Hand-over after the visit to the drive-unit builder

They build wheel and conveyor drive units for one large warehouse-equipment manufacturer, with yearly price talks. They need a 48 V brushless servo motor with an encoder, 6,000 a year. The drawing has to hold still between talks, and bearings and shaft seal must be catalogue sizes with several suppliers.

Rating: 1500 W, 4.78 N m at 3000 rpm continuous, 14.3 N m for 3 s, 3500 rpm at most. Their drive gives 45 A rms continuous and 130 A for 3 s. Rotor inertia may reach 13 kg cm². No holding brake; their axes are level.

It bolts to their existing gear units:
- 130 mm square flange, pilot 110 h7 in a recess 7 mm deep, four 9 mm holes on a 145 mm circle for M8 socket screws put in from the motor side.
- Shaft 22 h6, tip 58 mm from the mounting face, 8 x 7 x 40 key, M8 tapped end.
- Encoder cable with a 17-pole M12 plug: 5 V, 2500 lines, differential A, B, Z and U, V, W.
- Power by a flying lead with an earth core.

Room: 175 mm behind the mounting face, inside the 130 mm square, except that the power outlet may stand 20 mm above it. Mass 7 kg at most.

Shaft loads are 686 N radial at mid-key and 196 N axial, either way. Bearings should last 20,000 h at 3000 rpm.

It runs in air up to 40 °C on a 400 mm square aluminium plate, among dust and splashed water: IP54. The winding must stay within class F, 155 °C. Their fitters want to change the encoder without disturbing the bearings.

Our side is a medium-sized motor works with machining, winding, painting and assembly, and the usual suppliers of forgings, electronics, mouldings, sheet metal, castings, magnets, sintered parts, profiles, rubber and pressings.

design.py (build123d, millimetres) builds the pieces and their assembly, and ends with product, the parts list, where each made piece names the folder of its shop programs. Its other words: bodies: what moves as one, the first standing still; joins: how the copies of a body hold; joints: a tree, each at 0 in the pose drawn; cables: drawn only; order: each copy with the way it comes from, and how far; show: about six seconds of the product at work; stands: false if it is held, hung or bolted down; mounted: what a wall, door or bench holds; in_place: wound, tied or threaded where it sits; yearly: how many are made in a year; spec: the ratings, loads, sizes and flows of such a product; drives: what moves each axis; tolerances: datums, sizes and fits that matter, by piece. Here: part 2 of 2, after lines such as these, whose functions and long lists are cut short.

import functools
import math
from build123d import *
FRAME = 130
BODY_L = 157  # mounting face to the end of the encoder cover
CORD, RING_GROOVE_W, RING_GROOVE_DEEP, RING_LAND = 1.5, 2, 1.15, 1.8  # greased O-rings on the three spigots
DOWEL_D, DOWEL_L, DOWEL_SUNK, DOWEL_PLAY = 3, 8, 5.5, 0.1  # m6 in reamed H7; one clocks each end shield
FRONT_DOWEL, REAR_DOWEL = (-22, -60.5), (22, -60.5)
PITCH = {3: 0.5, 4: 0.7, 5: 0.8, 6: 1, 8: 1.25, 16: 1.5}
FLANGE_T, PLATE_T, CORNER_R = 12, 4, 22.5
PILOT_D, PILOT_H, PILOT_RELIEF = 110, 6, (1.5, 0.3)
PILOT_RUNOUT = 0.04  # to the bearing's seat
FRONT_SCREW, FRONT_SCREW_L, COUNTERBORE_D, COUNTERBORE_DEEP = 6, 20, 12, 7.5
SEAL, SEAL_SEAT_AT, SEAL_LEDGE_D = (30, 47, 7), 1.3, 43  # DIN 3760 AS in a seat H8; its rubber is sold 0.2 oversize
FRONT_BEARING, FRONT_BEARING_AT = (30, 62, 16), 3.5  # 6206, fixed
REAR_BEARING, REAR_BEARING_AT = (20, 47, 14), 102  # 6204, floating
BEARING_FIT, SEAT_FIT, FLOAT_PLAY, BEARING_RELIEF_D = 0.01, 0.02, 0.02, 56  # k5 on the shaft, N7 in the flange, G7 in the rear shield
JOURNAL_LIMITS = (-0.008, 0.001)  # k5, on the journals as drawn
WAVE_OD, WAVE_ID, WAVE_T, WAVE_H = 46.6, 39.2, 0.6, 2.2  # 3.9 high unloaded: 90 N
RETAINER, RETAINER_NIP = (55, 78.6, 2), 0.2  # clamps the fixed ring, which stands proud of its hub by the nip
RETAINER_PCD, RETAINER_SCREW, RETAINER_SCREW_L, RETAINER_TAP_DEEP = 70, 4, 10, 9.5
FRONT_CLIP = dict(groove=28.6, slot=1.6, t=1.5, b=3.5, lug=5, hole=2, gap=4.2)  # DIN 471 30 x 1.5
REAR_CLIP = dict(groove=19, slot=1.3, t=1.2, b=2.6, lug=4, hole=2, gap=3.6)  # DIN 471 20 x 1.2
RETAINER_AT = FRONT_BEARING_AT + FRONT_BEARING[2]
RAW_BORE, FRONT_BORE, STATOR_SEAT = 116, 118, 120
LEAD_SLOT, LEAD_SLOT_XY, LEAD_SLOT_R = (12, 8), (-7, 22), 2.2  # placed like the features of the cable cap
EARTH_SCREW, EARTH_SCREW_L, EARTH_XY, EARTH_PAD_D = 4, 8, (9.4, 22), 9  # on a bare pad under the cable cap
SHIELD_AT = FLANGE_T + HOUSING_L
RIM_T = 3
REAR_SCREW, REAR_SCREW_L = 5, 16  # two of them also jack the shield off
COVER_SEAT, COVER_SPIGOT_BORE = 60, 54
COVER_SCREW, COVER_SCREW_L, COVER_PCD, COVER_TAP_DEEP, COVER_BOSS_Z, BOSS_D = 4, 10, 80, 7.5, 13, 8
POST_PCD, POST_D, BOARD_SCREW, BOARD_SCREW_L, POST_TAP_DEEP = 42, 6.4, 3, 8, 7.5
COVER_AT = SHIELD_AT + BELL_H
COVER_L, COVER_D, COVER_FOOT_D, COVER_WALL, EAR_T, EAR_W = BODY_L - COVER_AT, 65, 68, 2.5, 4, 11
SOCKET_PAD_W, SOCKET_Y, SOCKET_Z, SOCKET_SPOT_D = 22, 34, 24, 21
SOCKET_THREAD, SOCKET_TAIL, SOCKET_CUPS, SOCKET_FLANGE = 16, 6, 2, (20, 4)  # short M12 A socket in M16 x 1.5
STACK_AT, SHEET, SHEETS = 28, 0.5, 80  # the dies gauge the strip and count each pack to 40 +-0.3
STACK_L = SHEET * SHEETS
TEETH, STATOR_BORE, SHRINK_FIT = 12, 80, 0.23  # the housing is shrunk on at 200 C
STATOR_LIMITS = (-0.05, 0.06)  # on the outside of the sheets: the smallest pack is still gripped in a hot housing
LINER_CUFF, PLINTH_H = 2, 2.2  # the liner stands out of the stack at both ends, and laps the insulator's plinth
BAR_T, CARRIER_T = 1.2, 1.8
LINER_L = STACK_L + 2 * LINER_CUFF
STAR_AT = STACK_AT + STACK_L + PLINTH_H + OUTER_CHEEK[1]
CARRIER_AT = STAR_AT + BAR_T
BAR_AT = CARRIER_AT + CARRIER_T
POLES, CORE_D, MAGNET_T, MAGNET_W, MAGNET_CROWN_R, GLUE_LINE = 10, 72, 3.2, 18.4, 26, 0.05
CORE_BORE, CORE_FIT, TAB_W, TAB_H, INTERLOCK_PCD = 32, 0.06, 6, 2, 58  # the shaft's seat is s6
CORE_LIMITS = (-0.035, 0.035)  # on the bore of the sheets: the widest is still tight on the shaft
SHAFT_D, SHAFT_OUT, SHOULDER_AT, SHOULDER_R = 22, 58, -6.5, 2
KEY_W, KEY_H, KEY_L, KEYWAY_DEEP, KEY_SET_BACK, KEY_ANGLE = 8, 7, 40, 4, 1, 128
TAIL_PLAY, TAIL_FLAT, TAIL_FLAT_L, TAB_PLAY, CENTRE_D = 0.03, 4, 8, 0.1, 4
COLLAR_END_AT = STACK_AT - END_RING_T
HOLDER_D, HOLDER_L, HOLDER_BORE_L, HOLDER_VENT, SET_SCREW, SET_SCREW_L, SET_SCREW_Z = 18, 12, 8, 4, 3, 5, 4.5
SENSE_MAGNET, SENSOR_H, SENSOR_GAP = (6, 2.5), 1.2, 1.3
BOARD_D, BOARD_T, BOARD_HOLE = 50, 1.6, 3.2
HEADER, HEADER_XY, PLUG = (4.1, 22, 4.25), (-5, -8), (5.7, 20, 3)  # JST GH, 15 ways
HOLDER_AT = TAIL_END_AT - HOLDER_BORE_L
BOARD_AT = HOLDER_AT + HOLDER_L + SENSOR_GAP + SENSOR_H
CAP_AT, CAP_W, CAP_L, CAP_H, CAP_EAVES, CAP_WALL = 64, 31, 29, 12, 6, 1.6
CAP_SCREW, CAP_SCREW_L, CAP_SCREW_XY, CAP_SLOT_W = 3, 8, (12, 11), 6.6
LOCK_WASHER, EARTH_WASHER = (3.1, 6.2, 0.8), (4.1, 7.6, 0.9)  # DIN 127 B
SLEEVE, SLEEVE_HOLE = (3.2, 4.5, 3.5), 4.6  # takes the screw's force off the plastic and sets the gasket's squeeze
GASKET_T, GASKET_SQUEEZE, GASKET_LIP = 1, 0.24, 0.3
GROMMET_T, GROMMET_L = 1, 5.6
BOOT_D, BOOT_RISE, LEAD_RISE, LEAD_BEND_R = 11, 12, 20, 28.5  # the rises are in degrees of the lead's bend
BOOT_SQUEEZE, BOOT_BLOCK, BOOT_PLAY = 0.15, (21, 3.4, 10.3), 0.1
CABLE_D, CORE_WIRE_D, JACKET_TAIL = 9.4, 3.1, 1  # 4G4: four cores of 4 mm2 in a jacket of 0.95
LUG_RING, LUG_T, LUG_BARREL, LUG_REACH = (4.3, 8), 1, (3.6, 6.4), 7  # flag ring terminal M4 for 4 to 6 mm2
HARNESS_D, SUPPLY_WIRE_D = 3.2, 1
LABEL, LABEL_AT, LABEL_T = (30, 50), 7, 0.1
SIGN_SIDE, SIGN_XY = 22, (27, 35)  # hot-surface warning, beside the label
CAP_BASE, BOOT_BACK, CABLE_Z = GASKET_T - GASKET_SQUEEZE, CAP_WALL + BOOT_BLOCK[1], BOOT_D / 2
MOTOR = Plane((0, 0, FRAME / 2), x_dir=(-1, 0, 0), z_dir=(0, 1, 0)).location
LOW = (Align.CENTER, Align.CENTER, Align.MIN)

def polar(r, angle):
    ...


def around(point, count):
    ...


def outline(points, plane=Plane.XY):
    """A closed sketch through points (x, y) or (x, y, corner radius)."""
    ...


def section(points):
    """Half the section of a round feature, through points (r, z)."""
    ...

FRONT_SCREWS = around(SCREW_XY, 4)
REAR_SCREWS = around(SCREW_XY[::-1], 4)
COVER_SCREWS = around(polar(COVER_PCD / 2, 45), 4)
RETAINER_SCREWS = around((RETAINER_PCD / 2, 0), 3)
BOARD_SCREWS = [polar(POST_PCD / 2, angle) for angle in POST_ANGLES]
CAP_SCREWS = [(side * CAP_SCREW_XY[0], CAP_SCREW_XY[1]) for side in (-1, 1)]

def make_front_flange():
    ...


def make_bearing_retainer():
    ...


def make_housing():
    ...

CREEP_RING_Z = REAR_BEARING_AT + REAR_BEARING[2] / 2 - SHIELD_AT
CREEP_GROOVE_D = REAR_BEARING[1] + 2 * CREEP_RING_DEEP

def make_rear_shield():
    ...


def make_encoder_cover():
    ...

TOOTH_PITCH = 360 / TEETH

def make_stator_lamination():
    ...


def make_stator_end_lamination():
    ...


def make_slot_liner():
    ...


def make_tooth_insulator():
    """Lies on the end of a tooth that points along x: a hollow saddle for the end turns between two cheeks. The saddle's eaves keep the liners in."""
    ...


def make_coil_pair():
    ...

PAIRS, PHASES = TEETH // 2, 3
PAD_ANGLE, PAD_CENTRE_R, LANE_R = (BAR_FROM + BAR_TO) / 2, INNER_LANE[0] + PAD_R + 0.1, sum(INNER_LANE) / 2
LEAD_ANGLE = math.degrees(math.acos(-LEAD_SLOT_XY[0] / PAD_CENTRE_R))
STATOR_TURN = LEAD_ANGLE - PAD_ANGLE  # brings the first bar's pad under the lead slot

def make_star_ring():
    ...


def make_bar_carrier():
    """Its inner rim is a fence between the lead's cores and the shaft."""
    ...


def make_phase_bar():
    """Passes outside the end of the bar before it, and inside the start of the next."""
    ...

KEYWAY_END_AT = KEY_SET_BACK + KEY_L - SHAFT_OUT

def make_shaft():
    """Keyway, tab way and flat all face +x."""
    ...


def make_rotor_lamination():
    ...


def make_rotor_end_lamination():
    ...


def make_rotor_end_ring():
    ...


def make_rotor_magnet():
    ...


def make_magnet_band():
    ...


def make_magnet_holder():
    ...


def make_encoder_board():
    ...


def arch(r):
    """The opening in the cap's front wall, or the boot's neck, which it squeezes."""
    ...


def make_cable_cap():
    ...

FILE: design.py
def make_cap_gasket():
    """Its collar lines the lead slot as a grommet; a window leaves the earth pad bare."""
    with BuildPart() as gasket:
        with BuildSketch():
            with Locations((0, CAP_L / 2)):
                RectangleRounded(CAP_W + 2 * GASKET_LIP, CAP_L + 2 * GASKET_LIP, 1)
            with Locations(*CAP_SCREWS):
                Circle(SLEEVE_HOLE / 2, mode=Mode.SUBTRACT)
            with Locations((EARTH_XY[0] + EARTH_PAD_D / 2, EARTH_XY[1])):
                RectangleRounded(EARTH_PAD_D / 2 + LUG_REACH + LUG_BARREL[0] / 2 + LUG_T, EARTH_PAD_D, 1, align=(Align.MAX, Align.CENTER), mode=Mode.SUBTRACT)
        extrude(amount=GASKET_T)
        for inset, mode in ((0, Mode.ADD), (GROMMET_T, Mode.SUBTRACT)):
            with BuildSketch(Plane.XY.offset(GASKET_T)):
                with Locations(LEAD_SLOT_XY):
                    RectangleRounded(*[size - 2 * inset for size in LEAD_SLOT], LEAD_SLOT_R - inset)
            extrude(amount=-GASKET_T - GROMMET_L, mode=mode)
    return gasket.part


def along_the_lead(d, back, rise):
    """A round body on the lead's way: level from back to the cap's front wall, then rising in a bend of three diameters."""
    with BuildLine(Plane.YZ) as path:
        Line((back, CABLE_Z), (CAP_WALL, CABLE_Z))
        JernArc((CAP_WALL, CABLE_Z), (-1, 0), LEAD_BEND_R, -rise)
    with BuildPart() as body:
        with BuildSketch(Plane((0, back, CABLE_Z), z_dir=(0, -1, 0))):
            Circle(d / 2)
        sweep(path=path.wire())
    return body.part


def boot_body():
    """Its neck seals the cap's arch, and its block takes pull, push and twist."""
    wide, thick, high = BOOT_BLOCK
    with BuildPart() as boot:
        add(along_the_lead(BOOT_D, BOOT_BACK, BOOT_RISE))
        fillet(boot.faces().filter_by(GeomType.PLANE).sort_by(Axis.Y)[0].edges(), 0.4)
        Box(CAP_W, CAP_L, CAP_L, align=(Align.CENTER, Align.MIN, Align.CENTER), mode=Mode.SUBTRACT)
        extrude(arch(BOOT_D / 2), amount=BOOT_BACK, dir=(0, 1, 0))
        with BuildSketch(Plane.YZ):
            with Locations((CAP_WALL, 0)):
                Rectangle(thick, high, align=Align.MIN)
        extrude(amount=wide / 2, both=True)
    return boot.part


def make_cable_boot():
    """Moulded onto the lead."""
    with BuildPart() as boot:
        add(boot_body())
        add(make_power_lead(), mode=Mode.SUBTRACT)
    return boot.part


def make_label():
    with BuildPart() as label:
        with BuildSketch():
            RectangleRounded(*LABEL, 0.5, align=(Align.CENTER, Align.MIN))
        extrude(amount=LABEL_T)
    return label.part


# ---------------------------------------------------------------- bought parts


def make_bearing_ring(size, outer):
    """A sealed deep-groove bearing: its inner ring, or its outer ring with balls and seals."""
    bore, outside, wide = size[0] / 2, size[1] / 2, size[2]
    land, rim = bore + 0.32 * (outside - bore), outside - 0.25 * (outside - bore)
    points = [(bore, 0, 1), (land, 0), (land, wide), (bore, wide, 1)]
    if outer:
        points = [(land + 0.05, 0.3), (rim, 0.3), (rim, 0), (outside, 0, 1), (outside, wide, 1), (rim, wide), (rim, wide - 0.3), (land + 0.05, wide - 0.3)]
    with BuildPart() as ring:
        revolve(section(points), Axis.Z)
        with Locations((0, 0, wide / 2)):
            Torus((bore + outside) / 2, 0.3 * (outside - bore) - 0.02 * outer, mode=Mode.ADD if outer else Mode.SUBTRACT)
    return ring.part


def make_shaft_seal():
    """Its closed side is at z = 0; the open side, with the sprung lip and the ribs of its case, faces +z."""
    r, outer, wide = SEAL[0] / 2, SEAL[1] / 2, SEAL[2]
    with BuildPart() as seal:
        revolve(section([(r + 1.5, 0), (outer - 0.6, 0), (outer, 0.7), (outer, wide - 0.7), (outer - 0.5, wide), (outer - 2, wide), (outer - 2.3, 2),
                         (r + 2.2, 2),
                         (r + 2.2, 4), (r + 3.3, 4.3, 0.4), (r + 3.3, wide - 0.4, 0.4), (r + 1.5, wide - 0.4), (r, 5), (r + 1.4, 2), (r, 0.7),
                         (r, 0.3)]), Axis.Z)
        with Locations((0, 0, 1)):
            with PolarLocations(outer - 2.2, 8, start_angle=22.5):
                Box(1.6, 1, wide - 2, align=LOW)
    return seal.part


def make_shaft_circlip(clip):
    inner, across = clip["groove"] / 2, clip["gap"] / 2 + clip["hole"]
    with BuildPart() as ring:
        with BuildSketch():
            with Locations((0, 0.2 * clip["b"])):
                Circle(inner + 0.8 * clip["b"])
            with Locations((-across, -0.6 * inner), (across, -0.6 * inner)):
                Rectangle(2 * clip["hole"], inner + clip["lug"], align=(Align.CENTER, Align.MAX))
            Circle(inner + clip["lug"], mode=Mode.INTERSECT)
            Circle(inner, mode=Mode.SUBTRACT)
            Rectangle(clip["gap"], inner + 2 * clip["lug"], align=(Align.CENTER, Align.MAX), mode=Mode.SUBTRACT)
            down = math.sqrt((inner + clip["lug"] - clip["hole"]) ** 2 - across**2)
            with Locations((-across, -down), (across, -down)):
                Circle(clip["hole"] / 2, mode=Mode.SUBTRACT)
        extrude(amount=clip["t"])
    return ring.part


def make_wave_washer():
    wave = (WAVE_H - WAVE_T) / 2
    rims = [Edge.make_spline([(*polar(d / 2, a), wave + wave * math.cos(math.radians(3 * a))) for a in range(0, 360, 10)],
                             periodic=True) for d in (WAVE_ID, WAVE_OD)]
    with BuildPart() as washer:
        extrude(Face.make_surface_from_curves(*rims), amount=WAVE_T, dir=(0, 0, 1))
    return washer.part


def make_o_ring(bore):
    """As it lies on the floor of its groove, before it is squeezed."""
    with BuildPart() as ring:
        Torus((bore + CORD) / 2, CORD / 2)
    return ring.part


def make_key():
    """Form C: round at the inner end, square at the shaft's tip."""
    with BuildPart() as key:
        with BuildSketch() as plan:
            Rectangle(KEY_L - KEY_W / 2, KEY_W, align=(Align.MIN, Align.CENTER))
            with Locations((KEY_L - KEY_W / 2, 0)):
                Circle(KEY_W / 2)
            fillet(plan.vertices().group_by(Axis.X)[0], 1)
        extrude(amount=KEY_H)
        chamfer(key.edges().group_by(Axis.Z)[0] + key.edges().group_by(Axis.Z)[-1], 0.3)
    return key.part


def make_cap_screw(d, length):
    """ISO 4762."""
    head, key = {4: (7, 3), 5: (8.5, 4), 6: (10, 5)}[d]
    with BuildPart() as screw:
        revolve(section([(0, -length), (d / 2 - 0.5, -length), (d / 2, 0.5 - length), (d / 2, 0), (head / 2, 0), (head / 2, 0.9 * d),
                         (head / 2 - 0.1 * d, d), (0, d)]), Axis.Z)
        with BuildSketch(Plane.XY.offset(d)):
            RegularPolygon(key / 2, 6, major_radius=False)
        extrude(amount=-0.55 * d, mode=Mode.SUBTRACT)
        with Locations((0, 0, d)):
            CounterSinkHole(0.45 * key, 0.6 * key, 0.2 * key, counter_sink_angle=120)
    return screw.part


def make_button_screw(d, length):
    """ISO 7380."""
    head, high, key = {4: (7.6, 2.2, 2.5)}[d]
    with BuildPart() as screw:
        with BuildSketch(Plane.XZ):
            with BuildLine():
                Polyline((0.4 * d, high), (0, high), (0, -length), (d / 2 - 0.5, -length), (d / 2, 0.5 - length), (d / 2, 0), (head / 2, 0),
                         (head / 2, 0.15 * high))
                RadiusArc((head / 2, 0.15 * high), (0.4 * d, high), -1.2 * d)
            make_face()
        revolve(axis=Axis.Z)
        with BuildSketch(Plane.XY.offset(high)):
            RegularPolygon(key / 2, 6, major_radius=False)
        extrude(amount=-0.7 * high, mode=Mode.SUBTRACT)
    return screw.part


def make_pan_screw(d, length):
    """ISO 7045."""
    head, high = {3: (5.6, 2.4), 4: (8, 3.1)}[d]
    with BuildPart() as screw:
        revolve(section([(0, -length), (d / 2 - 0.4, -length), (d / 2, 0.4 - length), (d / 2, 0), (head / 2, 0), (head / 2, high, 0.55 * high),
                         (0, high)]), Axis.Z)
        with BuildSketch(Plane.XY.offset(high)):
            Rectangle(d, d / 4)
            Rectangle(d / 4, d)
        extrude(amount=-0.6 * high, mode=Mode.SUBTRACT)
    return screw.part


def make_set_screw():
    """ISO 4026."""
    with BuildPart() as screw:
        revolve(section([(0, -SET_SCREW_L), (SET_SCREW / 2 - 0.4, -SET_SCREW_L), (SET_SCREW / 2, 0.4 - SET_SCREW_L), (SET_SCREW / 2, 0), (0, 0)]), Axis.Z)
        with BuildSketch():
            RegularPolygon(SET_SCREW / 4, 6, major_radius=False)
        extrude(amount=-SET_SCREW / 2, mode=Mode.SUBTRACT)
    return screw.part


def make_sleeve():
    bore, outside, long = SLEEVE
    with BuildPart() as sleeve:
        Cylinder(outside / 2, long, align=LOW)
        Hole(bore / 2)
    return sleeve.part


def make_power_lead():
    """The jacketed length, from where it is stripped to just outside the boot"""
    return along_the_lead(CABLE_D, BOOT_BACK + JACKET_TAIL, LEAD_RISE)


def make_warning_sign():
    with BuildPart() as sign:
        extrude(outline(around((0, SIGN_SIDE / math.sqrt(3), 1), 3)), amount=LABEL_T, dir=(0, 0, 1))
    return sign.part


def make_lock_washer(size):
    bore, outside, thick = size
    with BuildPart() as washer:
        Cylinder(outside / 2, thick, align=LOW)
        Hole(bore / 2)
        with Locations(Location((outside / 2, 0, thick / 2), (30, 0, 0))):
            Box(outside / 2 + 0.5, 0.25, 4 * thick, mode=Mode.SUBTRACT)
    return washer.part


def make_pin(d, length, edge):
    """A dowel or a disc magnet."""
    with BuildPart() as pin:
        Cylinder(d / 2, length, align=LOW)
        chamfer(pin.edges().filter_by(GeomType.CIRCLE), edge)
    return pin.part


def make_earth_lug():
    """Its barrel lies along y, beside the ring."""
    bore, long = LUG_BARREL
    with BuildPart() as lug:
        with BuildSketch():
            Circle(LUG_RING[1] / 2)
            Rectangle(LUG_REACH, long, align=(Align.MAX, Align.CENTER))
            Circle(LUG_RING[0] / 2, mode=Mode.SUBTRACT)
        extrude(amount=LUG_T)
        with Locations(Location((-LUG_REACH, 0, LUG_T + bore / 2 + 0.05), (90, 0, 0))):
            Cylinder(bore / 2 + LUG_T, long)
            Cylinder(bore / 2, long, mode=Mode.SUBTRACT)
    return lug.part


def make_board_header():
    """Its mouth faces +x; the rib keys the plug."""
    with BuildPart() as header:
        Box(*HEADER, align=LOW)
        with Locations((1 - HEADER[0] / 2, 0, HEADER[2] / 2)):
            Box(*PLUG, align=(Align.MIN, Align.CENTER, Align.CENTER), mode=Mode.SUBTRACT)
            with Locations((0, PLUG[1] / 3, PLUG[2] / 2)):
                Box(HEADER[0] - 1, 1, 1, align=(Align.MIN, Align.CENTER, Align.CENTER))
    return header.part


def make_harness_plug():
    with BuildPart() as plug:
        Box(*PLUG, align=(Align.MIN, Align.CENTER, Align.CENTER))
        with Locations((0, PLUG[1] / 3, PLUG[2] / 2)):
            Box(HEADER[0], 1.1, 1.1, align=(Align.MIN, Align.CENTER, Align.CENTER), mode=Mode.SUBTRACT)
    return plug.part


def make_socket_shell():
    across, thick = SOCKET_FLANGE
    with BuildPart() as shell:
        with BuildSketch():
            Circle(across / 2)
            RegularPolygon(across / 2 - 1, 6, major_radius=False, mode=Mode.INTERSECT)
        extrude(amount=thick)
        with Locations((0, 0, -SOCKET_TAIL)):
            Cylinder(SOCKET_THREAD / 2, SOCKET_TAIL, align=LOW)
        Hole(6)
    return shell.part


def make_socket_insert():
    contacts = [(0, 0), *around((1.6, 0), 5), *around((3.15, 0), 11)]
    with BuildPart() as insert:
        revolve(section([(0, -SOCKET_TAIL), (6, -SOCKET_TAIL), (6, -5), (4.2, -5), (4.2, SOCKET_FLANGE[1] - 0.5), (0, SOCKET_FLANGE[1] - 0.5)]), Axis.Z)
        with Locations((0, 4.2, -4)):
            Box(0.9, 0.7, 8, align=LOW, mode=Mode.SUBTRACT)  # the coding's keyway
        with Locations(*[(x, y, -2) for x, y in contacts]):
            Cylinder(0.35, 6, align=LOW, mode=Mode.SUBTRACT)
        with Locations(*[(x, y, -SOCKET_TAIL - SOCKET_CUPS) for x, y in contacts]):
            Cylinder(0.45, SOCKET_CUPS, align=LOW)
    return insert.part


# ---------------------------------------------------------------- assembly


def at(station, x=0.0, y=0.0, turn=0.0, flip=False):
    """A place in the motor; flipped pieces face forward."""
    return MOTOR * Location((x, y, station), (0, 0, turn)) * Rot(180 * flip, 0, 0)


def on_top(station, x=0.0, height=0.0):
    return Pos(x, station, FRAME + height)


RING_Z = RING_LAND + RING_GROOVE_W / 2
ROTOR = at(0, turn=KEY_ANGLE)
TEETH_TURNS = [STATOR_TURN + TOOTH_PITCH * k for k in range(TEETH)]
SOCKET = at(COVER_AT + SOCKET_Z, 0, SOCKET_Y) * Rot(-90, 0, 0)

if __name__ == "__main__":
    stator_sheet, rotor_sheet, end_ring, magnet = make_stator_lamination(), make_rotor_lamination(), make_rotor_end_ring(), make_rotor_magnet()
    liner, insulator, coil, bar = make_slot_liner(), make_tooth_insulator(), make_coil_pair(), make_phase_bar()
    flange_screw, shield_screw = make_cap_screw(FRONT_SCREW, FRONT_SCREW_L), make_cap_screw(REAR_SCREW, REAR_SCREW_L)
    cover_screw, board_screw = make_cap_screw(COVER_SCREW, COVER_SCREW_L), make_pan_screw(BOARD_SCREW, BOARD_SCREW_L)
    cap_screw, lock_washer, dowel = make_pan_screw(CAP_SCREW, CAP_SCREW_L), make_lock_washer(LOCK_WASHER), make_pin(DOWEL_D, DOWEL_L, 0.3)
    retainer_screw, sleeve, rear_face = make_button_screw(RETAINER_SCREW, RETAINER_SCREW_L), make_sleeve(), REAR_BEARING_AT + REAR_BEARING[2]
    assembly = Compound(children=[
        at(FLANGE_T) * make_housing(),  # Housing-1
        at(0) * make_front_flange(),  # Front flange-1
        at(SHIELD_AT) * make_rear_shield(),  # Rear shield-1
        at(COVER_AT) * make_encoder_cover(),  # Encoder cover-1
        *[at(COUNTERBORE_DEEP, x, y, flip=True) * flange_screw for x, y in FRONT_SCREWS],  # Flange screw
        *[at(SHIELD_AT + RIM_T, x, y) * shield_screw for x, y in REAR_SCREWS],  # Shield screw
        *[at(COVER_AT + EAR_T, x, y) * cover_screw for x, y in COVER_SCREWS],  # Cover screw
        at(FLANGE_T + DOWEL_SUNK - DOWEL_L, *FRONT_DOWEL) * dowel,  # Dowel-1
        at(SHIELD_AT - DOWEL_SUNK, *REAR_DOWEL) * dowel,  # Dowel-2
        at(FLANGE_T + RING_Z) * make_o_ring(FRONT_BORE - 2 * RING_GROOVE_DEEP),  # Flange O-ring-1
        at(SHIELD_AT - RING_Z) * make_o_ring(STATOR_SEAT - 2 * RING_GROOVE_DEEP),  # Shield O-ring-1
        at(COVER_AT + RING_Z) * make_o_ring(COVER_SEAT - 2 * RING_GROOVE_DEEP),  # Cover O-ring-1
        at(SHIELD_AT + CREEP_RING_Z) * make_o_ring(CREEP_GROOVE_D - 2 * CORD),  # Bearing O-ring-1
        *[at(STACK_AT + SHEET * k, turn=STATOR_TURN) * stator_sheet for k in range(SHEETS - 1)],  # Stator lamination
        at(STACK_AT + STACK_L - SHEET, turn=STATOR_TURN) * make_stator_end_lamination(),  # Stator end lamination-1
        *[at(STACK_AT - LINER_CUFF, turn=a + TOOTH_PITCH / 2) * liner for a in TEETH_TURNS],  # Slot liner
        *[at(STACK_AT + STACK_L * rear, turn=a, flip=not rear) * insulator for rear in (0, 1) for a in TEETH_TURNS],  # Tooth insulator
        *[at(STACK_AT, turn=a) * coil for a in TEETH_TURNS[::2]],  # Coil pair
        at(STAR_AT, turn=STATOR_TURN) * make_star_ring(),  # Star ring-1
        at(CARRIER_AT, turn=STATOR_TURN) * make_bar_carrier(),  # Bar carrier-1
        *[at(BAR_AT, turn=a) * bar for a in TEETH_TURNS[::TEETH // PHASES]],  # Phase bar
        ROTOR * make_shaft(),  # Shaft-1
        ROTOR * Plane((SHAFT_D / 2 - KEYWAY_DEEP, 0, KEY_SET_BACK - SHAFT_OUT), x_dir=(0, 0, 1), z_dir=(1, 0, 0)).location * make_key(),  # Key-1
        *[ROTOR * Pos(0, 0, STACK_AT + SHEET * k) * rotor_sheet for k in range(SHEETS - 1)],  # Rotor lamination
        ROTOR * Pos(0, 0, STACK_AT + STACK_L - SHEET) * make_rotor_end_lamination(),  # Rotor end lamination-1
        *[ROTOR * Pos(0, 0, z) * end_ring for z in (COLLAR_END_AT, STACK_AT + STACK_L)],  # Rotor end ring
        *[at(STACK_AT, turn=KEY_ANGLE + 360 * k / POLES) * magnet for k in range(POLES)],  # Rotor magnet
        at(STACK_AT) * make_magnet_band(),  # Magnet band-1
        at(FRONT_BEARING_AT) * make_bearing_ring(FRONT_BEARING, False),  # Front bearing inner-1
        at(FRONT_BEARING_AT) * make_bearing_ring(FRONT_BEARING, True),  # Front bearing outer-1
        at(REAR_BEARING_AT) * make_bearing_ring(REAR_BEARING, False),  # Rear bearing inner-1
        at(REAR_BEARING_AT) * make_bearing_ring(REAR_BEARING, True),  # Rear bearing outer-1
        at(RETAINER_AT) * make_bearing_retainer(),  # Bearing retainer-1
        *[at(RETAINER_AT + RETAINER[2], x, y) * retainer_screw for x, y in RETAINER_SCREWS],  # Retainer screw
        at(FRONT_BEARING_AT - FRONT_CLIP["t"]) * make_shaft_circlip(FRONT_CLIP),  # Front circlip-1
        at(rear_face) * make_shaft_circlip(REAR_CLIP),  # Rear circlip-1
        at(rear_face) * make_wave_washer(),  # Wave washer-1
        at(SEAL_SEAT_AT, flip=True) * make_shaft_seal(),  # Shaft seal-1
        ROTOR * Pos(0, 0, HOLDER_AT) * make_magnet_holder(),  # Magnet holder-1
        ROTOR * Location((TAIL_FLAT + SET_SCREW_L, 0, HOLDER_AT + SET_SCREW_Z), (0, 90, 0)) * make_set_screw(),  # Set screw-1
        at(HOLDER_AT + HOLDER_L - SENSE_MAGNET[1]) * make_pin(*SENSE_MAGNET, 0.2),  # Encoder magnet-1
        at(BOARD_AT + BOARD_T, turn=180, flip=True) * make_encoder_board(),  # Encoder board-1
        *[at(BOARD_AT + BOARD_T, x, y) * board_screw for x, y in BOARD_SCREWS],  # Board screw
        at(BOARD_AT + BOARD_T, *HEADER_XY) * make_board_header(),  # Board header-1
        at(BOARD_AT + BOARD_T + HEADER[2] / 2, HEADER_XY[0] + 1 - HEADER[0] / 2, HEADER_XY[1]) * make_harness_plug(),  # Harness plug-1
        SOCKET * make_socket_shell(),  # Encoder socket shell-1
        SOCKET * make_socket_insert(),  # Encoder socket insert-1
        on_top(CAP_AT + EARTH_XY[1], EARTH_XY[0]) * make_earth_lug(),  # Earth lug-1
        on_top(CAP_AT + EARTH_XY[1], EARTH_XY[0], LUG_T) * make_lock_washer(EARTH_WASHER),  # Earth washer-1
        on_top(CAP_AT + EARTH_XY[1], EARTH_XY[0], LUG_T + EARTH_WASHER[2]) * make_pan_screw(EARTH_SCREW, EARTH_SCREW_L),  # Earth screw-1
        on_top(CAP_AT) * make_cap_gasket(),  # Cap gasket-1
        on_top(CAP_AT, height=CAP_BASE) * make_cable_boot(),  # Cable boot-1
        on_top(CAP_AT, height=CAP_BASE) * make_power_lead(),  # Power lead-1
        on_top(CAP_AT, height=CAP_BASE) * make_cable_cap(),  # Cable cap-1
        *[on_top(CAP_AT + y, x) * sleeve for x, y in CAP_SCREWS],  # Sleeve
        *[on_top(CAP_AT + y, x, SLEEVE[2]) * lock_washer for x, y in CAP_SCREWS],  # Lock washer
        *[on_top(CAP_AT + y, x, SLEEVE[2] + LOCK_WASHER[2]) * cap_screw for x, y in CAP_SCREWS],  # Cap screw
        on_top(LABEL_AT) * make_label(),  # Label-1
        on_top(SIGN_XY[1], SIGN_XY[0]) * make_warning_sign(),  # Warning sign-1
    ])


def copies(name, count, first=1):
    return [f"{name}-{k}" for k in range(first, first + count)]


def point(x, y, station):
    return list((MOTOR * Pos(x, y, station)).position)


def through(x, y, station, way):
    """A cable's point and heading, both in the motor's frame."""
    return ["frame", point(x, y, station), [-way[0], way[2], way[1]]]


LEAD_AT = BAR_AT + BAR_T + CORE_WIRE_D / 2 + 0.1
CORE_LAY = CORE_WIRE_D + 0.2  # from core to core in the grommet


def in_cap(x, y, height, way):
    """A cable's point, placed like the features of the cable cap and above the housing, and its heading."""
    return ["frame", [x, CAP_AT + y, FRAME + height], list(way)]


def out_of_jacket(side, level):
    """Where a core leaves the jacket: side and level are -1 or 1."""
    return in_cap(side * CORE_WIRE_D / 2, BOOT_BACK + JACKET_TAIL, CAP_BASE + CABLE_Z + level * CORE_WIRE_D / 2, (0, 1, 0))


def down_the_grommet(place, deep):
    """Where a phase core ends its bend, at its place, -1, 0 or 1, in the grommet."""
    return in_cap(LEAD_SLOT_XY[0] + place * CORE_LAY, LEAD_SLOT_XY[1] + 1.3, -deep, (0, 0, -1))


def round_the_carrier(side):
    """A core's way along the fence, to the pad a third of a turn from the grommet."""
    return [through(*polar(LANE_R, LEAD_ANGLE + side * a), LEAD_AT, (*polar(1, LEAD_ANGLE + side * (a + 90)), 0)) for a in (30, 75, 120)]


HARNESS_AT, HARNESS_R = COVER_AT + SOCKET_Z, 11
PLUG_END = (HEADER_XY[0] + 1 - HEADER[0] / 2 + PLUG[0], HEADER_XY[1])


def plug_to_socket(out):
    """The harness's loop of slack in the cover; out is how far a core runs outside the bundle of signal pairs."""
    (x, y), r = PLUG_END, HARNESS_R
    return [through(x, y - out, BOARD_AT + BOARD_T + HEADER[2] / 2, (1, 0, 0)), through(r, y - out, HARNESS_AT + 0.5, (1, 0, 0.15)),
            through(2 * r + out, y + r, HARNESS_AT + 2, (0, 1, 0)), through(r + 1, y + 2 * r + out, HARNESS_AT + 1.5, (-1, 0, 0)),
            through(out, SOCKET_Y - SOCKET_TAIL - SOCKET_CUPS, HARNESS_AT + 0.5, (0, 1, 0))]


FRONT, REAR, UP = [0, -1, 0], [0, 1, 0], [0, 0, 1]
STATOR_SHEETS = [*copies("Stator lamination", SHEETS - 1), "Stator end lamination-1"]
ROTOR_SHEETS = [*copies("Rotor lamination", SHEETS - 1), "Rotor end lamination-1"]
MAGNETS = copies("Rotor magnet", POLES)
KEY_WAY = through(0, 0, 0, (*polar(1, KEY_ANGLE), 0))[2]


def put(names, way, travel):
    return {"put": [names] if isinstance(names, str) else names, "from": way, "travel": travel}


def made(folder, material, finish, **more):
    return {"folder": folder, "material": material, "finish": finish, **more}


def bought(name, material, finish, grams, **more):
    return {"bought": name, "material": material, "finish": finish, "grams": grams, **more}


def screw(standard, d, length):
    return {"bought": f"{standard} M{d}x{length}", "finish": "nickel"}


def bearing(number, size, grams):
    return bought("deep groove ball bearing {}-2RZ C3, {} x {} x {}".format(number, *size), "bearing steel 100Cr6", "bright steel", grams)


def sheet_limits(d, limits):
    """The diameter by which a lamination is gripped, with its lower and upper deviation."""
    return {"features": [{"at": [0, 0, SHEET / 2], "d": d, "size": list(limits)}]}


def journal_limits(size, station):
    return {"at": [0, 0, station + size[2] / 2], "d": size[0] + BEARING_FIT, "size": list(JOURNAL_LIMITS)}


def o_ring(bore):
    return {"bought": f"ORING {bore}x{CORD}", "material": "rubber NBR", "finish": "black rubber"}


BLACK = "#1c1d21 paint"
SOCKET_NAME = "circular connector M12 A, 17 pins, short M16 x 1.5 body with sealing ring, 30 V, 1.5 A"

product = {
    "name": "130 mm servo motor, 48 V, 1500 W",
    "yearly": 6000,
    "pieces": {
        "Housing": made("housing", "aluminium 6063-T6", BLACK),
        "Front flange": made("front_flange", "aluminium A380", "aluminium", inside=BLACK),  # painted black, with face and pilot turned bright
        "Bearing retainer": made("bearing_retainer", "steel DC01", "zinc steel"),
        "Rear shield": made("rear_shield", "aluminium A380", BLACK),
        "Encoder cover": made("encoder_cover", "aluminium A380", BLACK, threads=[
            {"male": False, "d": SOCKET_THREAD, "pitch": PITCH[SOCKET_THREAD], "from": [0, SOCKET_Y, SOCKET_Z], "to": [0, SOCKET_Y - SOCKET_TAIL, SOCKET_Z]}]),
        "Stator lamination": made("stator_lamination", "electrical steel M400-50A", "steel"),
        "Stator end lamination": made("stator_end_lamination", "electrical steel M400-50A", "steel"),
        "Slot liner": made("slot_liner", "PET", "#efe9d8 plastic", flexible=True),  # PET between polyester fleece, class F
        "Tooth insulator": made("tooth_insulator", "PPS-GF40", "#e6dfc8 plastic"),
        "Coil pair": made("coil_pair", "copper", "copper", flexible=True),  # enamelled wire, soft until it is varnished
        "Star ring": made("star_ring", "copper", "tin"),
        "Bar carrier": made("bar_carrier", "PPS-GF40", "black plastic"),
        "Phase bar": made("phase_bar", "copper", "tin"),
        "Shaft": made("shaft", "steel C45", "bright steel"),
        "Rotor lamination": made("rotor_lamination", "electrical steel M400-50A", "steel"),
        "Rotor end lamination": made("rotor_end_lamination", "electrical steel M400-50A", "steel"),
        "Rotor end ring": made("rotor_end_ring", "aluminium 5052-H32", "aluminium"),
        "Magnet holder": made("magnet_holder", "brass C360", "brass"),
        "Encoder board": made("encoder_board", "FR4", "green"),
        "Cable cap": made("cable_cap", "PA6-GF30", "#1c1d21 plastic"),
        "Cap gasket": made("cap_gasket", "rubber silicone", "black rubber"),  # for 200 C, as its collar holds the hot cores
        "Cable boot": made("cable_boot", "rubber silicone", "black rubber"),  # for 200 C like the lead's jacket, onto which it is vulcanised
        "Label": made("label", "PET", "white plastic", flexible=True),
        "Rotor magnet": bought("arc magnet NdFeB N45SH, 18.4 x 3.2 x 39.6, poles alternating", "neodymium", "nickel", 16.3),
        "Magnet band": bought("glass banding tape with epoxy, 3 layers", "glass fibre", "#c9b56a plastic", 5.5, flexible=True),
        "Encoder magnet": bought("disc magnet NdFeB N35SH, 6 x 2.5, magnetised across its diameter", "neodymium", "nickel", 0.53),
        "Front bearing inner": bearing(6206, FRONT_BEARING, 60),
        "Front bearing outer": bearing(6206, FRONT_BEARING, 140),
        "Rear bearing inner": bearing(6204, REAR_BEARING, 32),
        "Rear bearing outer": bearing(6204, REAR_BEARING, 74),
        "Front circlip": bought("shaft circlip DIN 471 30 x 1.5, groove 28.6 x 1.6", "spring steel", "blackened spring steel", 3.2),
        "Rear circlip": bought("shaft circlip DIN 471 20 x 1.2, groove 19 x 1.3", "spring steel", "blackened spring steel", 1.3),
        "Wave washer": bought("wave spring washer for bearing 6204, 46.6 x 39.2 x 0.6, 90 N", "spring steel", "bright steel", 2.3, flexible=True),
        "Shaft seal": bought("rotary shaft seal 30 x 47 x 7, type AS, nbr", "rubber", "black rubber", 15.8),
        "Key": bought("parallel key DIN6885 C 8 x 7 x 40, steel C45", "steel C45", "bright steel", 17),
        "Flange O-ring": o_ring(FRONT_BORE - 3),
        "Shield O-ring": o_ring(STATOR_SEAT - 3),
        "Cover O-ring": o_ring(COVER_SEAT - 3),
        "Bearing O-ring": o_ring(REAR_BEARING[1]),
        # Screws without a lock washer go in with threadlocker, which the joins leave out
        "Flange screw": screw("ISO4762", FRONT_SCREW, FRONT_SCREW_L),
        "Shield screw": screw("ISO4762", REAR_SCREW, REAR_SCREW_L),
        "Cover screw": screw("ISO4762", COVER_SCREW, COVER_SCREW_L),
        "Retainer screw": screw("ISO7380", RETAINER_SCREW, RETAINER_SCREW_L),
        "Board screw": screw("ISO7045", BOARD_SCREW, BOARD_SCREW_L),
        "Earth screw": screw("ISO7045", EARTH_SCREW, EARTH_SCREW_L),
        "Cap screw": screw("ISO7045", CAP_SCREW, CAP_SCREW_L),
        "Set screw": screw("ISO4026", SET_SCREW, SET_SCREW_L),
        "Lock washer": bought("spring lock washer M3, DIN 127 B, 3.1 x 6.2 x 0.8", "zinc steel", "zinc steel", 0.11),
        "Earth washer": bought("spring lock washer M4, DIN 127 B, 4.1 x 7.6 x 0.9", "zinc steel", "zinc steel", 0.18),
        "Sleeve": bought("compression limiter M3, 3.2 x 4.5 x 3.5", "zinc steel", "zinc steel", 0.22),
        "Power lead": bought("motor power cable 4G4 mm2, PTFE cores 3.1 mm, silicone jacket 9.4 mm, 300 V, 200 C", "rubber silicone", "black rubber", 3),
        "Dowel": {"bought": f"ISO2338 {DOWEL_D}x{DOWEL_L}"},
        "Earth lug": bought("crimp flag ring terminal M4, bare, 4-6 mm2", "copper, tinned", "tin", 1.3),
        "Warning sign": bought("hot-surface warning sign ISO 7010 W017, self-adhesive, 22 mm", "PET", "yellow plastic", 0.03, flexible=True),

        "Board header": bought("JST GH header SM15B-GHS-TB, 15 ways, 50 V, 1 A", "PA9T", "#efe9d8 plastic", 0.4),
        "Harness plug": bought("JST GH plug GHR-15V-S, 15 ways, 50 V, 1 A", "PBT", "white plastic", 0.3),
        "Encoder socket shell": bought(SOCKET_NAME, "brass, nickel plated", "nickel", 10, threads=[
            {"male": True, "d": SOCKET_THREAD, "pitch": PITCH[SOCKET_THREAD], "from": [0, 0, -SOCKET_TAIL], "to": [0, 0, 0]},
            {"male": False, "d": 12, "pitch": 1, "from": [0, 0, -5], "to": [0, 0, SOCKET_FLANGE[1]]}]),  # for the cable's plug
        "Encoder socket insert": bought(SOCKET_NAME, "pa66", "black plastic", 2.5),
    },
    "bodies": {
        "frame": ["Housing-1"],
        "rotor": ["Shaft-1", "Key-1", *ROTOR_SHEETS, *copies("Rotor end ring", 2), *MAGNETS, "Magnet band-1", "Front bearing inner-1", "Rear bearing inner-1",
                  "Front circlip-1", "Rear circlip-1", "Magnet holder-1", "Set screw-1", "Encoder magnet-1"],
    },
    "joins": [
        *[[a, b, "weld"] for a, b in zip(STATOR_SHEETS, STATOR_SHEETS[1:])],  # interlocked, then laser seams along the twelve outer grooves
        *[[sheet, "Housing-1", "press"] for sheet in STATOR_SHEETS],  # shrunk in
        *[[f"Tooth insulator-{k + 1}", STATOR_SHEETS[-(k // TEETH)], "glue"] for k in range(2 * TEETH)],
        *[[f"Coil pair-{k % TEETH // 2 + 1}", f"Tooth insulator-{k + 1}", "glue"] for k in range(2 * TEETH)],
        *[[coil, "Star ring-1", "solder"] for coil in copies("Coil pair", PAIRS)],  # soft solder, with an iron
        *[[f"Coil pair-{(2 * k + step) % PAIRS + 1}", f"Phase bar-{k + 1}", "solder"] for k in range(PHASES) for step in (1, 4)],
        *[[a, b, "press"] for a, b in zip(ROTOR_SHEETS, ROTOR_SHEETS[1:])],  # by their interlocks
        *[[sheet, "Shaft-1", "press"] for sheet in ROTOR_SHEETS],
        *[[ring, "Shaft-1", "press"] for ring in copies("Rotor end ring", 2)],
        *[[f"Rotor end ring-{k + 1}", ROTOR_SHEETS[-k], "glue"] for k in range(2)],  # so that they keep the balance when hot
        *[[magnet, ROTOR_SHEETS[SHEETS // 2], "glue"] for magnet in MAGNETS],  # each is bonded along the whole stack
        *[["Magnet band-1", magnet, "glue"] for magnet in MAGNETS],
        ["Key-1", "Shaft-1", "press"],
        ["Front bearing inner-1", "Shaft-1", "press"],
        ["Rear bearing inner-1", "Shaft-1", "press"],
        ["Front bearing outer-1", "Front flange-1", "press"],
        ["Shaft seal-1", "Front flange-1", "press"],
        ["Front circlip-1", "Shaft-1", "snap"],
        ["Rear circlip-1", "Shaft-1", "snap"],
        *[[dowel, "Housing-1", "press"] for dowel in copies("Dowel", 2)],
        ["Encoder magnet-1", "Magnet holder-1", "glue"],
        ["Board header-1", "Encoder board-1", "solder"],
        ["Harness plug-1", "Board header-1", "press"],
        ["Cable boot-1", "Power lead-1", "overmould"],
        ["Label-1", "Housing-1", "glue"],
        ["Warning sign-1", "Housing-1", "glue"],
    ],
    "joints": [{"name": "shaft", "type": "hinge", "on": "frame", "moves": "rotor", "at": point(0, 0, 0), "axis": REAR}],
    "drives": [{"joint": "shaft", "by": ["Coil pair-1", "Rotor magnet-1"], "rated": 4.78, "peak": 14.3, "speed": 3500 * 6, "brake": False}],
    # Supply rails, both from the servo drive in its own cabinet, where fuse, contactor and stop button cut the 48 V bus:
    #   U, V, W: three phases from 48 V DC, 37 A rated, 115 A for 3 s at peak torque; flying lead of 4 x 4 mm2 for 200 C:
    #   it warms by 60 K at 37 A, and by 16 K more at the peak.
    #   Its cores are soldered to phase bars 1 to 3 with tin and 5% antimony, outside the carrier's fence.
    #   Between lines the winding asks 36 V peak at 3000 rpm, and 43 V with peak torque.
    #   Frame earth: the lead's fourth core, 4 mm2 like the phases, to the lug on the housing, under the cable cap.
    #   5 V, 0.18 A: encoder socket, harness of two supply cores, six pairs and a screen, plug and header to the encoder board;
    #   A, B, Z and U, V, W go back in pairs to the drive's RS-422 inputs.
    # There is no brake and no fan: some 180 W of loss leave by the housing and the machine's mounting plate.
    "cables": [
        {"d": CORE_WIRE_D, "finish": "red plastic", "through": [
            out_of_jacket(-1, 1), in_cap(-4.2, 16, 7.7, (-0.4, 1, -0.2)), down_the_grommet(0, 2.5), through(*polar(PAD_CENTRE_R, LEAD_ANGLE), LEAD_AT, (0, -1, 0))]},
        {"d": CORE_WIRE_D, "finish": "yellow plastic", "through": [
            out_of_jacket(1, 1), in_cap(-1.1, 15.7, 6.6, (-0.5, 1, -0.3)), down_the_grommet(1, 4), *round_the_carrier(1)]},
        {"d": CORE_WIRE_D, "finish": "blue plastic", "through": [
            out_of_jacket(-1, -1), in_cap(-5.3, 15.2, 4.7, (-1, 1, -0.1)), down_the_grommet(-1, 6), *round_the_carrier(-1)]},
        {"d": CORE_WIRE_D, "finish": "green plastic", "through": [
            out_of_jacket(1, -1), in_cap(EARTH_XY[0] - LUG_REACH, EARTH_XY[1] - LUG_BARREL[1] / 4, LUG_T + LUG_BARREL[0] / 2, (0, 1, 0))]},
        {"d": HARNESS_D, "finish": "grey plastic", "through": plug_to_socket(0)},
        {"d": SUPPLY_WIRE_D, "finish": "red plastic", "through": plug_to_socket(3.4)},
        {"d": SUPPLY_WIRE_D, "finish": "black plastic", "through": plug_to_socket(2.3)},
    ],
    "order": [
        *[{"group": name, "steps": [{"put": sheets[:1]}, *[put(sheet, REAR, 5) for sheet in sheets[1:]]]}  # stacked in the die
          for name, sheets in (("stator pack", STATOR_SHEETS), ("rotor pack", ROTOR_SHEETS))],
        {"group": "stator", "steps": [
            {"put": ["@stator pack"]},
            put(copies("Tooth insulator", TEETH), FRONT, 10),
            put(copies("Slot liner", TEETH), REAR, LINER_L + 5),
            put(copies("Tooth insulator", TEETH, TEETH + 1), REAR, 10),
            *[{"put": [coil], "in_place": "wound"} for coil in copies("Coil pair", PAIRS)],
            put("Star ring-1", REAR, 10),
            put("Bar carrier-1", REAR, 10),
            put(copies("Phase bar", PHASES), REAR, 10),
        ]},
        {"group": "rotor", "steps": [
            {"put": ["Shaft-1"]},
            put("Rotor end ring-1", REAR, 115),
            put("@rotor pack", REAR, 110),
            put("Rotor end ring-2", REAR, 70),
            *[put(magnet, through(0, 0, 0, (*polar(1, KEY_ANGLE + 360 * k / POLES), 0))[2], 10) for k, magnet in enumerate(MAGNETS)],
            {"put": ["Magnet band-1"], "in_place": "wound"},
            put(["Rear bearing inner-1", "Rear bearing outer-1"], REAR, 35),
            put("Rear circlip-1", REAR, 20),
        ]},
        {"group": "front end", "steps": [
            {"put": ["Front flange-1"]},
            put(["Front bearing inner-1", "Front bearing outer-1"], REAR, 25),
            put("Bearing retainer-1", REAR, 10),
            put(copies("Retainer screw", len(RETAINER_SCREWS)), REAR, 15),
            put("Flange O-ring-1", REAR, 15),
            put("@rotor", REAR, 85),
            put("Front circlip-1", FRONT, 65),
            put("Shaft seal-1", FRONT, 65),
        ]},
        {"group": "rear end", "steps": [
            {"put": ["Rear shield-1"]},
            put("Shield O-ring-1", FRONT, 10),
            put("Cover O-ring-1", REAR, 20),
            put("Bearing O-ring-1", FRONT, 25),
            put("Wave washer-1", FRONT, 30),
        ]},
        {"group": "board", "steps": [{"put": ["Encoder board-1"]}, put("Board header-1", REAR, 10)]},
        {"group": "cover", "steps": [{"put": ["Encoder cover-1"]}, put(["Encoder socket shell-1", "Encoder socket insert-1"], UP, 15)]},
        {"group": "lead", "steps": [{"put": ["Power lead-1"]}, {"put": ["Cable boot-1"], "in_place": "poured"}]},  # in its mould
        {"put": ["Housing-1"]},
        put("@stator", REAR, 85),  # clocked by a mandrel in its slot mouths; three degrees are near enough
        put("Cap gasket-1", UP, 10),
        put("@lead", UP, 15),  # its phase cores go down the grommet, and are soldered from the open rear end
        put("Earth lug-1", UP, 15),
        put("Earth washer-1", UP, 15),
        put("Earth screw-1", UP, 20),
        put("Cable cap-1", UP, 20),
        put(copies("Sleeve", 2), UP, 15),
        put(copies("Lock washer", 2), UP, 15),
        put(copies("Cap screw", 2), UP, 25),
        put("Dowel-1", FRONT, 10),
        put("Dowel-2", REAR, 10),
        put("@front end", FRONT, 125),
        put(copies("Flange screw", 4), FRONT, 35),
        put("@rear end", REAR, 45),
        put(copies("Shield screw", 4), REAR, 20),
        put("Magnet holder-1", REAR, 20),
        put("Set screw-1", KEY_WAY, 10),
        put("Encoder magnet-1", REAR, 10),
        put("@board", REAR, 10),
        put(copies("Board screw", len(BOARD_SCREWS)), REAR, 15),  # the zero is then written through the pads on the board's back
        put("Harness plug-1", [-1, 0, 0], 10),
        put("@cover", REAR, 30),
        put(copies("Cover screw", 4), REAR, 45),
        put("Label-1", UP, 10),
        put("Warning sign-1", UP, 10),
        put("Key-1", KEY_WAY, 10),
    ],
    "show": [{"move": {"shaft": 90}, "seconds": 1}, {"move": {"shaft": -90}, "seconds": 1}, {"move": {"shaft": 1080}, "seconds": 3, "steady": True},
             {"move": {"shaft": 720}, "seconds": 1}],
    "tolerances": {
        **dict.fromkeys(("Stator lamination", "Stator end lamination"), sheet_limits(STATOR_SEAT + SHRINK_FIT, STATOR_LIMITS)),
        **dict.fromkeys(("Rotor lamination", "Rotor end lamination"), sheet_limits(CORE_BORE, CORE_LIMITS)),
        "Front flange": {"features": [{"at": [PILOT_D / 2, 0, -PILOT_H / 2], "size": "h7", "position": PILOT_RUNOUT}]},
        "Shaft": {"features": [{"at": [-SHAFT_D / 2, 0, -SHAFT_OUT / 2], "size": "h6"},
                               journal_limits(FRONT_BEARING, FRONT_BEARING_AT), journal_limits(REAR_BEARING, REAR_BEARING_AT)]},
    },
    "stands": False,
    "mounted": ["Front flange-1"],
    "spec": {
        "size": [FRAME, BODY_L + SHAFT_OUT, None],
        "grams": 6000,
        "volts": 48,
        "watts": 1500,
        "mates": [["Front flange-1", "PCD 145"], ["Shaft-1", "M8"]],
        "loads": [{"on": "Shaft-1", "newtons": 686, "way": [0, 0, -1], "at": point(0, 0, KEYWAY_END_AT - KEY_L / 2)},
                  {"on": "Shaft-1", "newtons": 196, "way": REAR, "at": point(0, 0, -SHAFT_OUT)},
                  {"joint": "shaft", "newton_metres": 14.3}],
    },
}
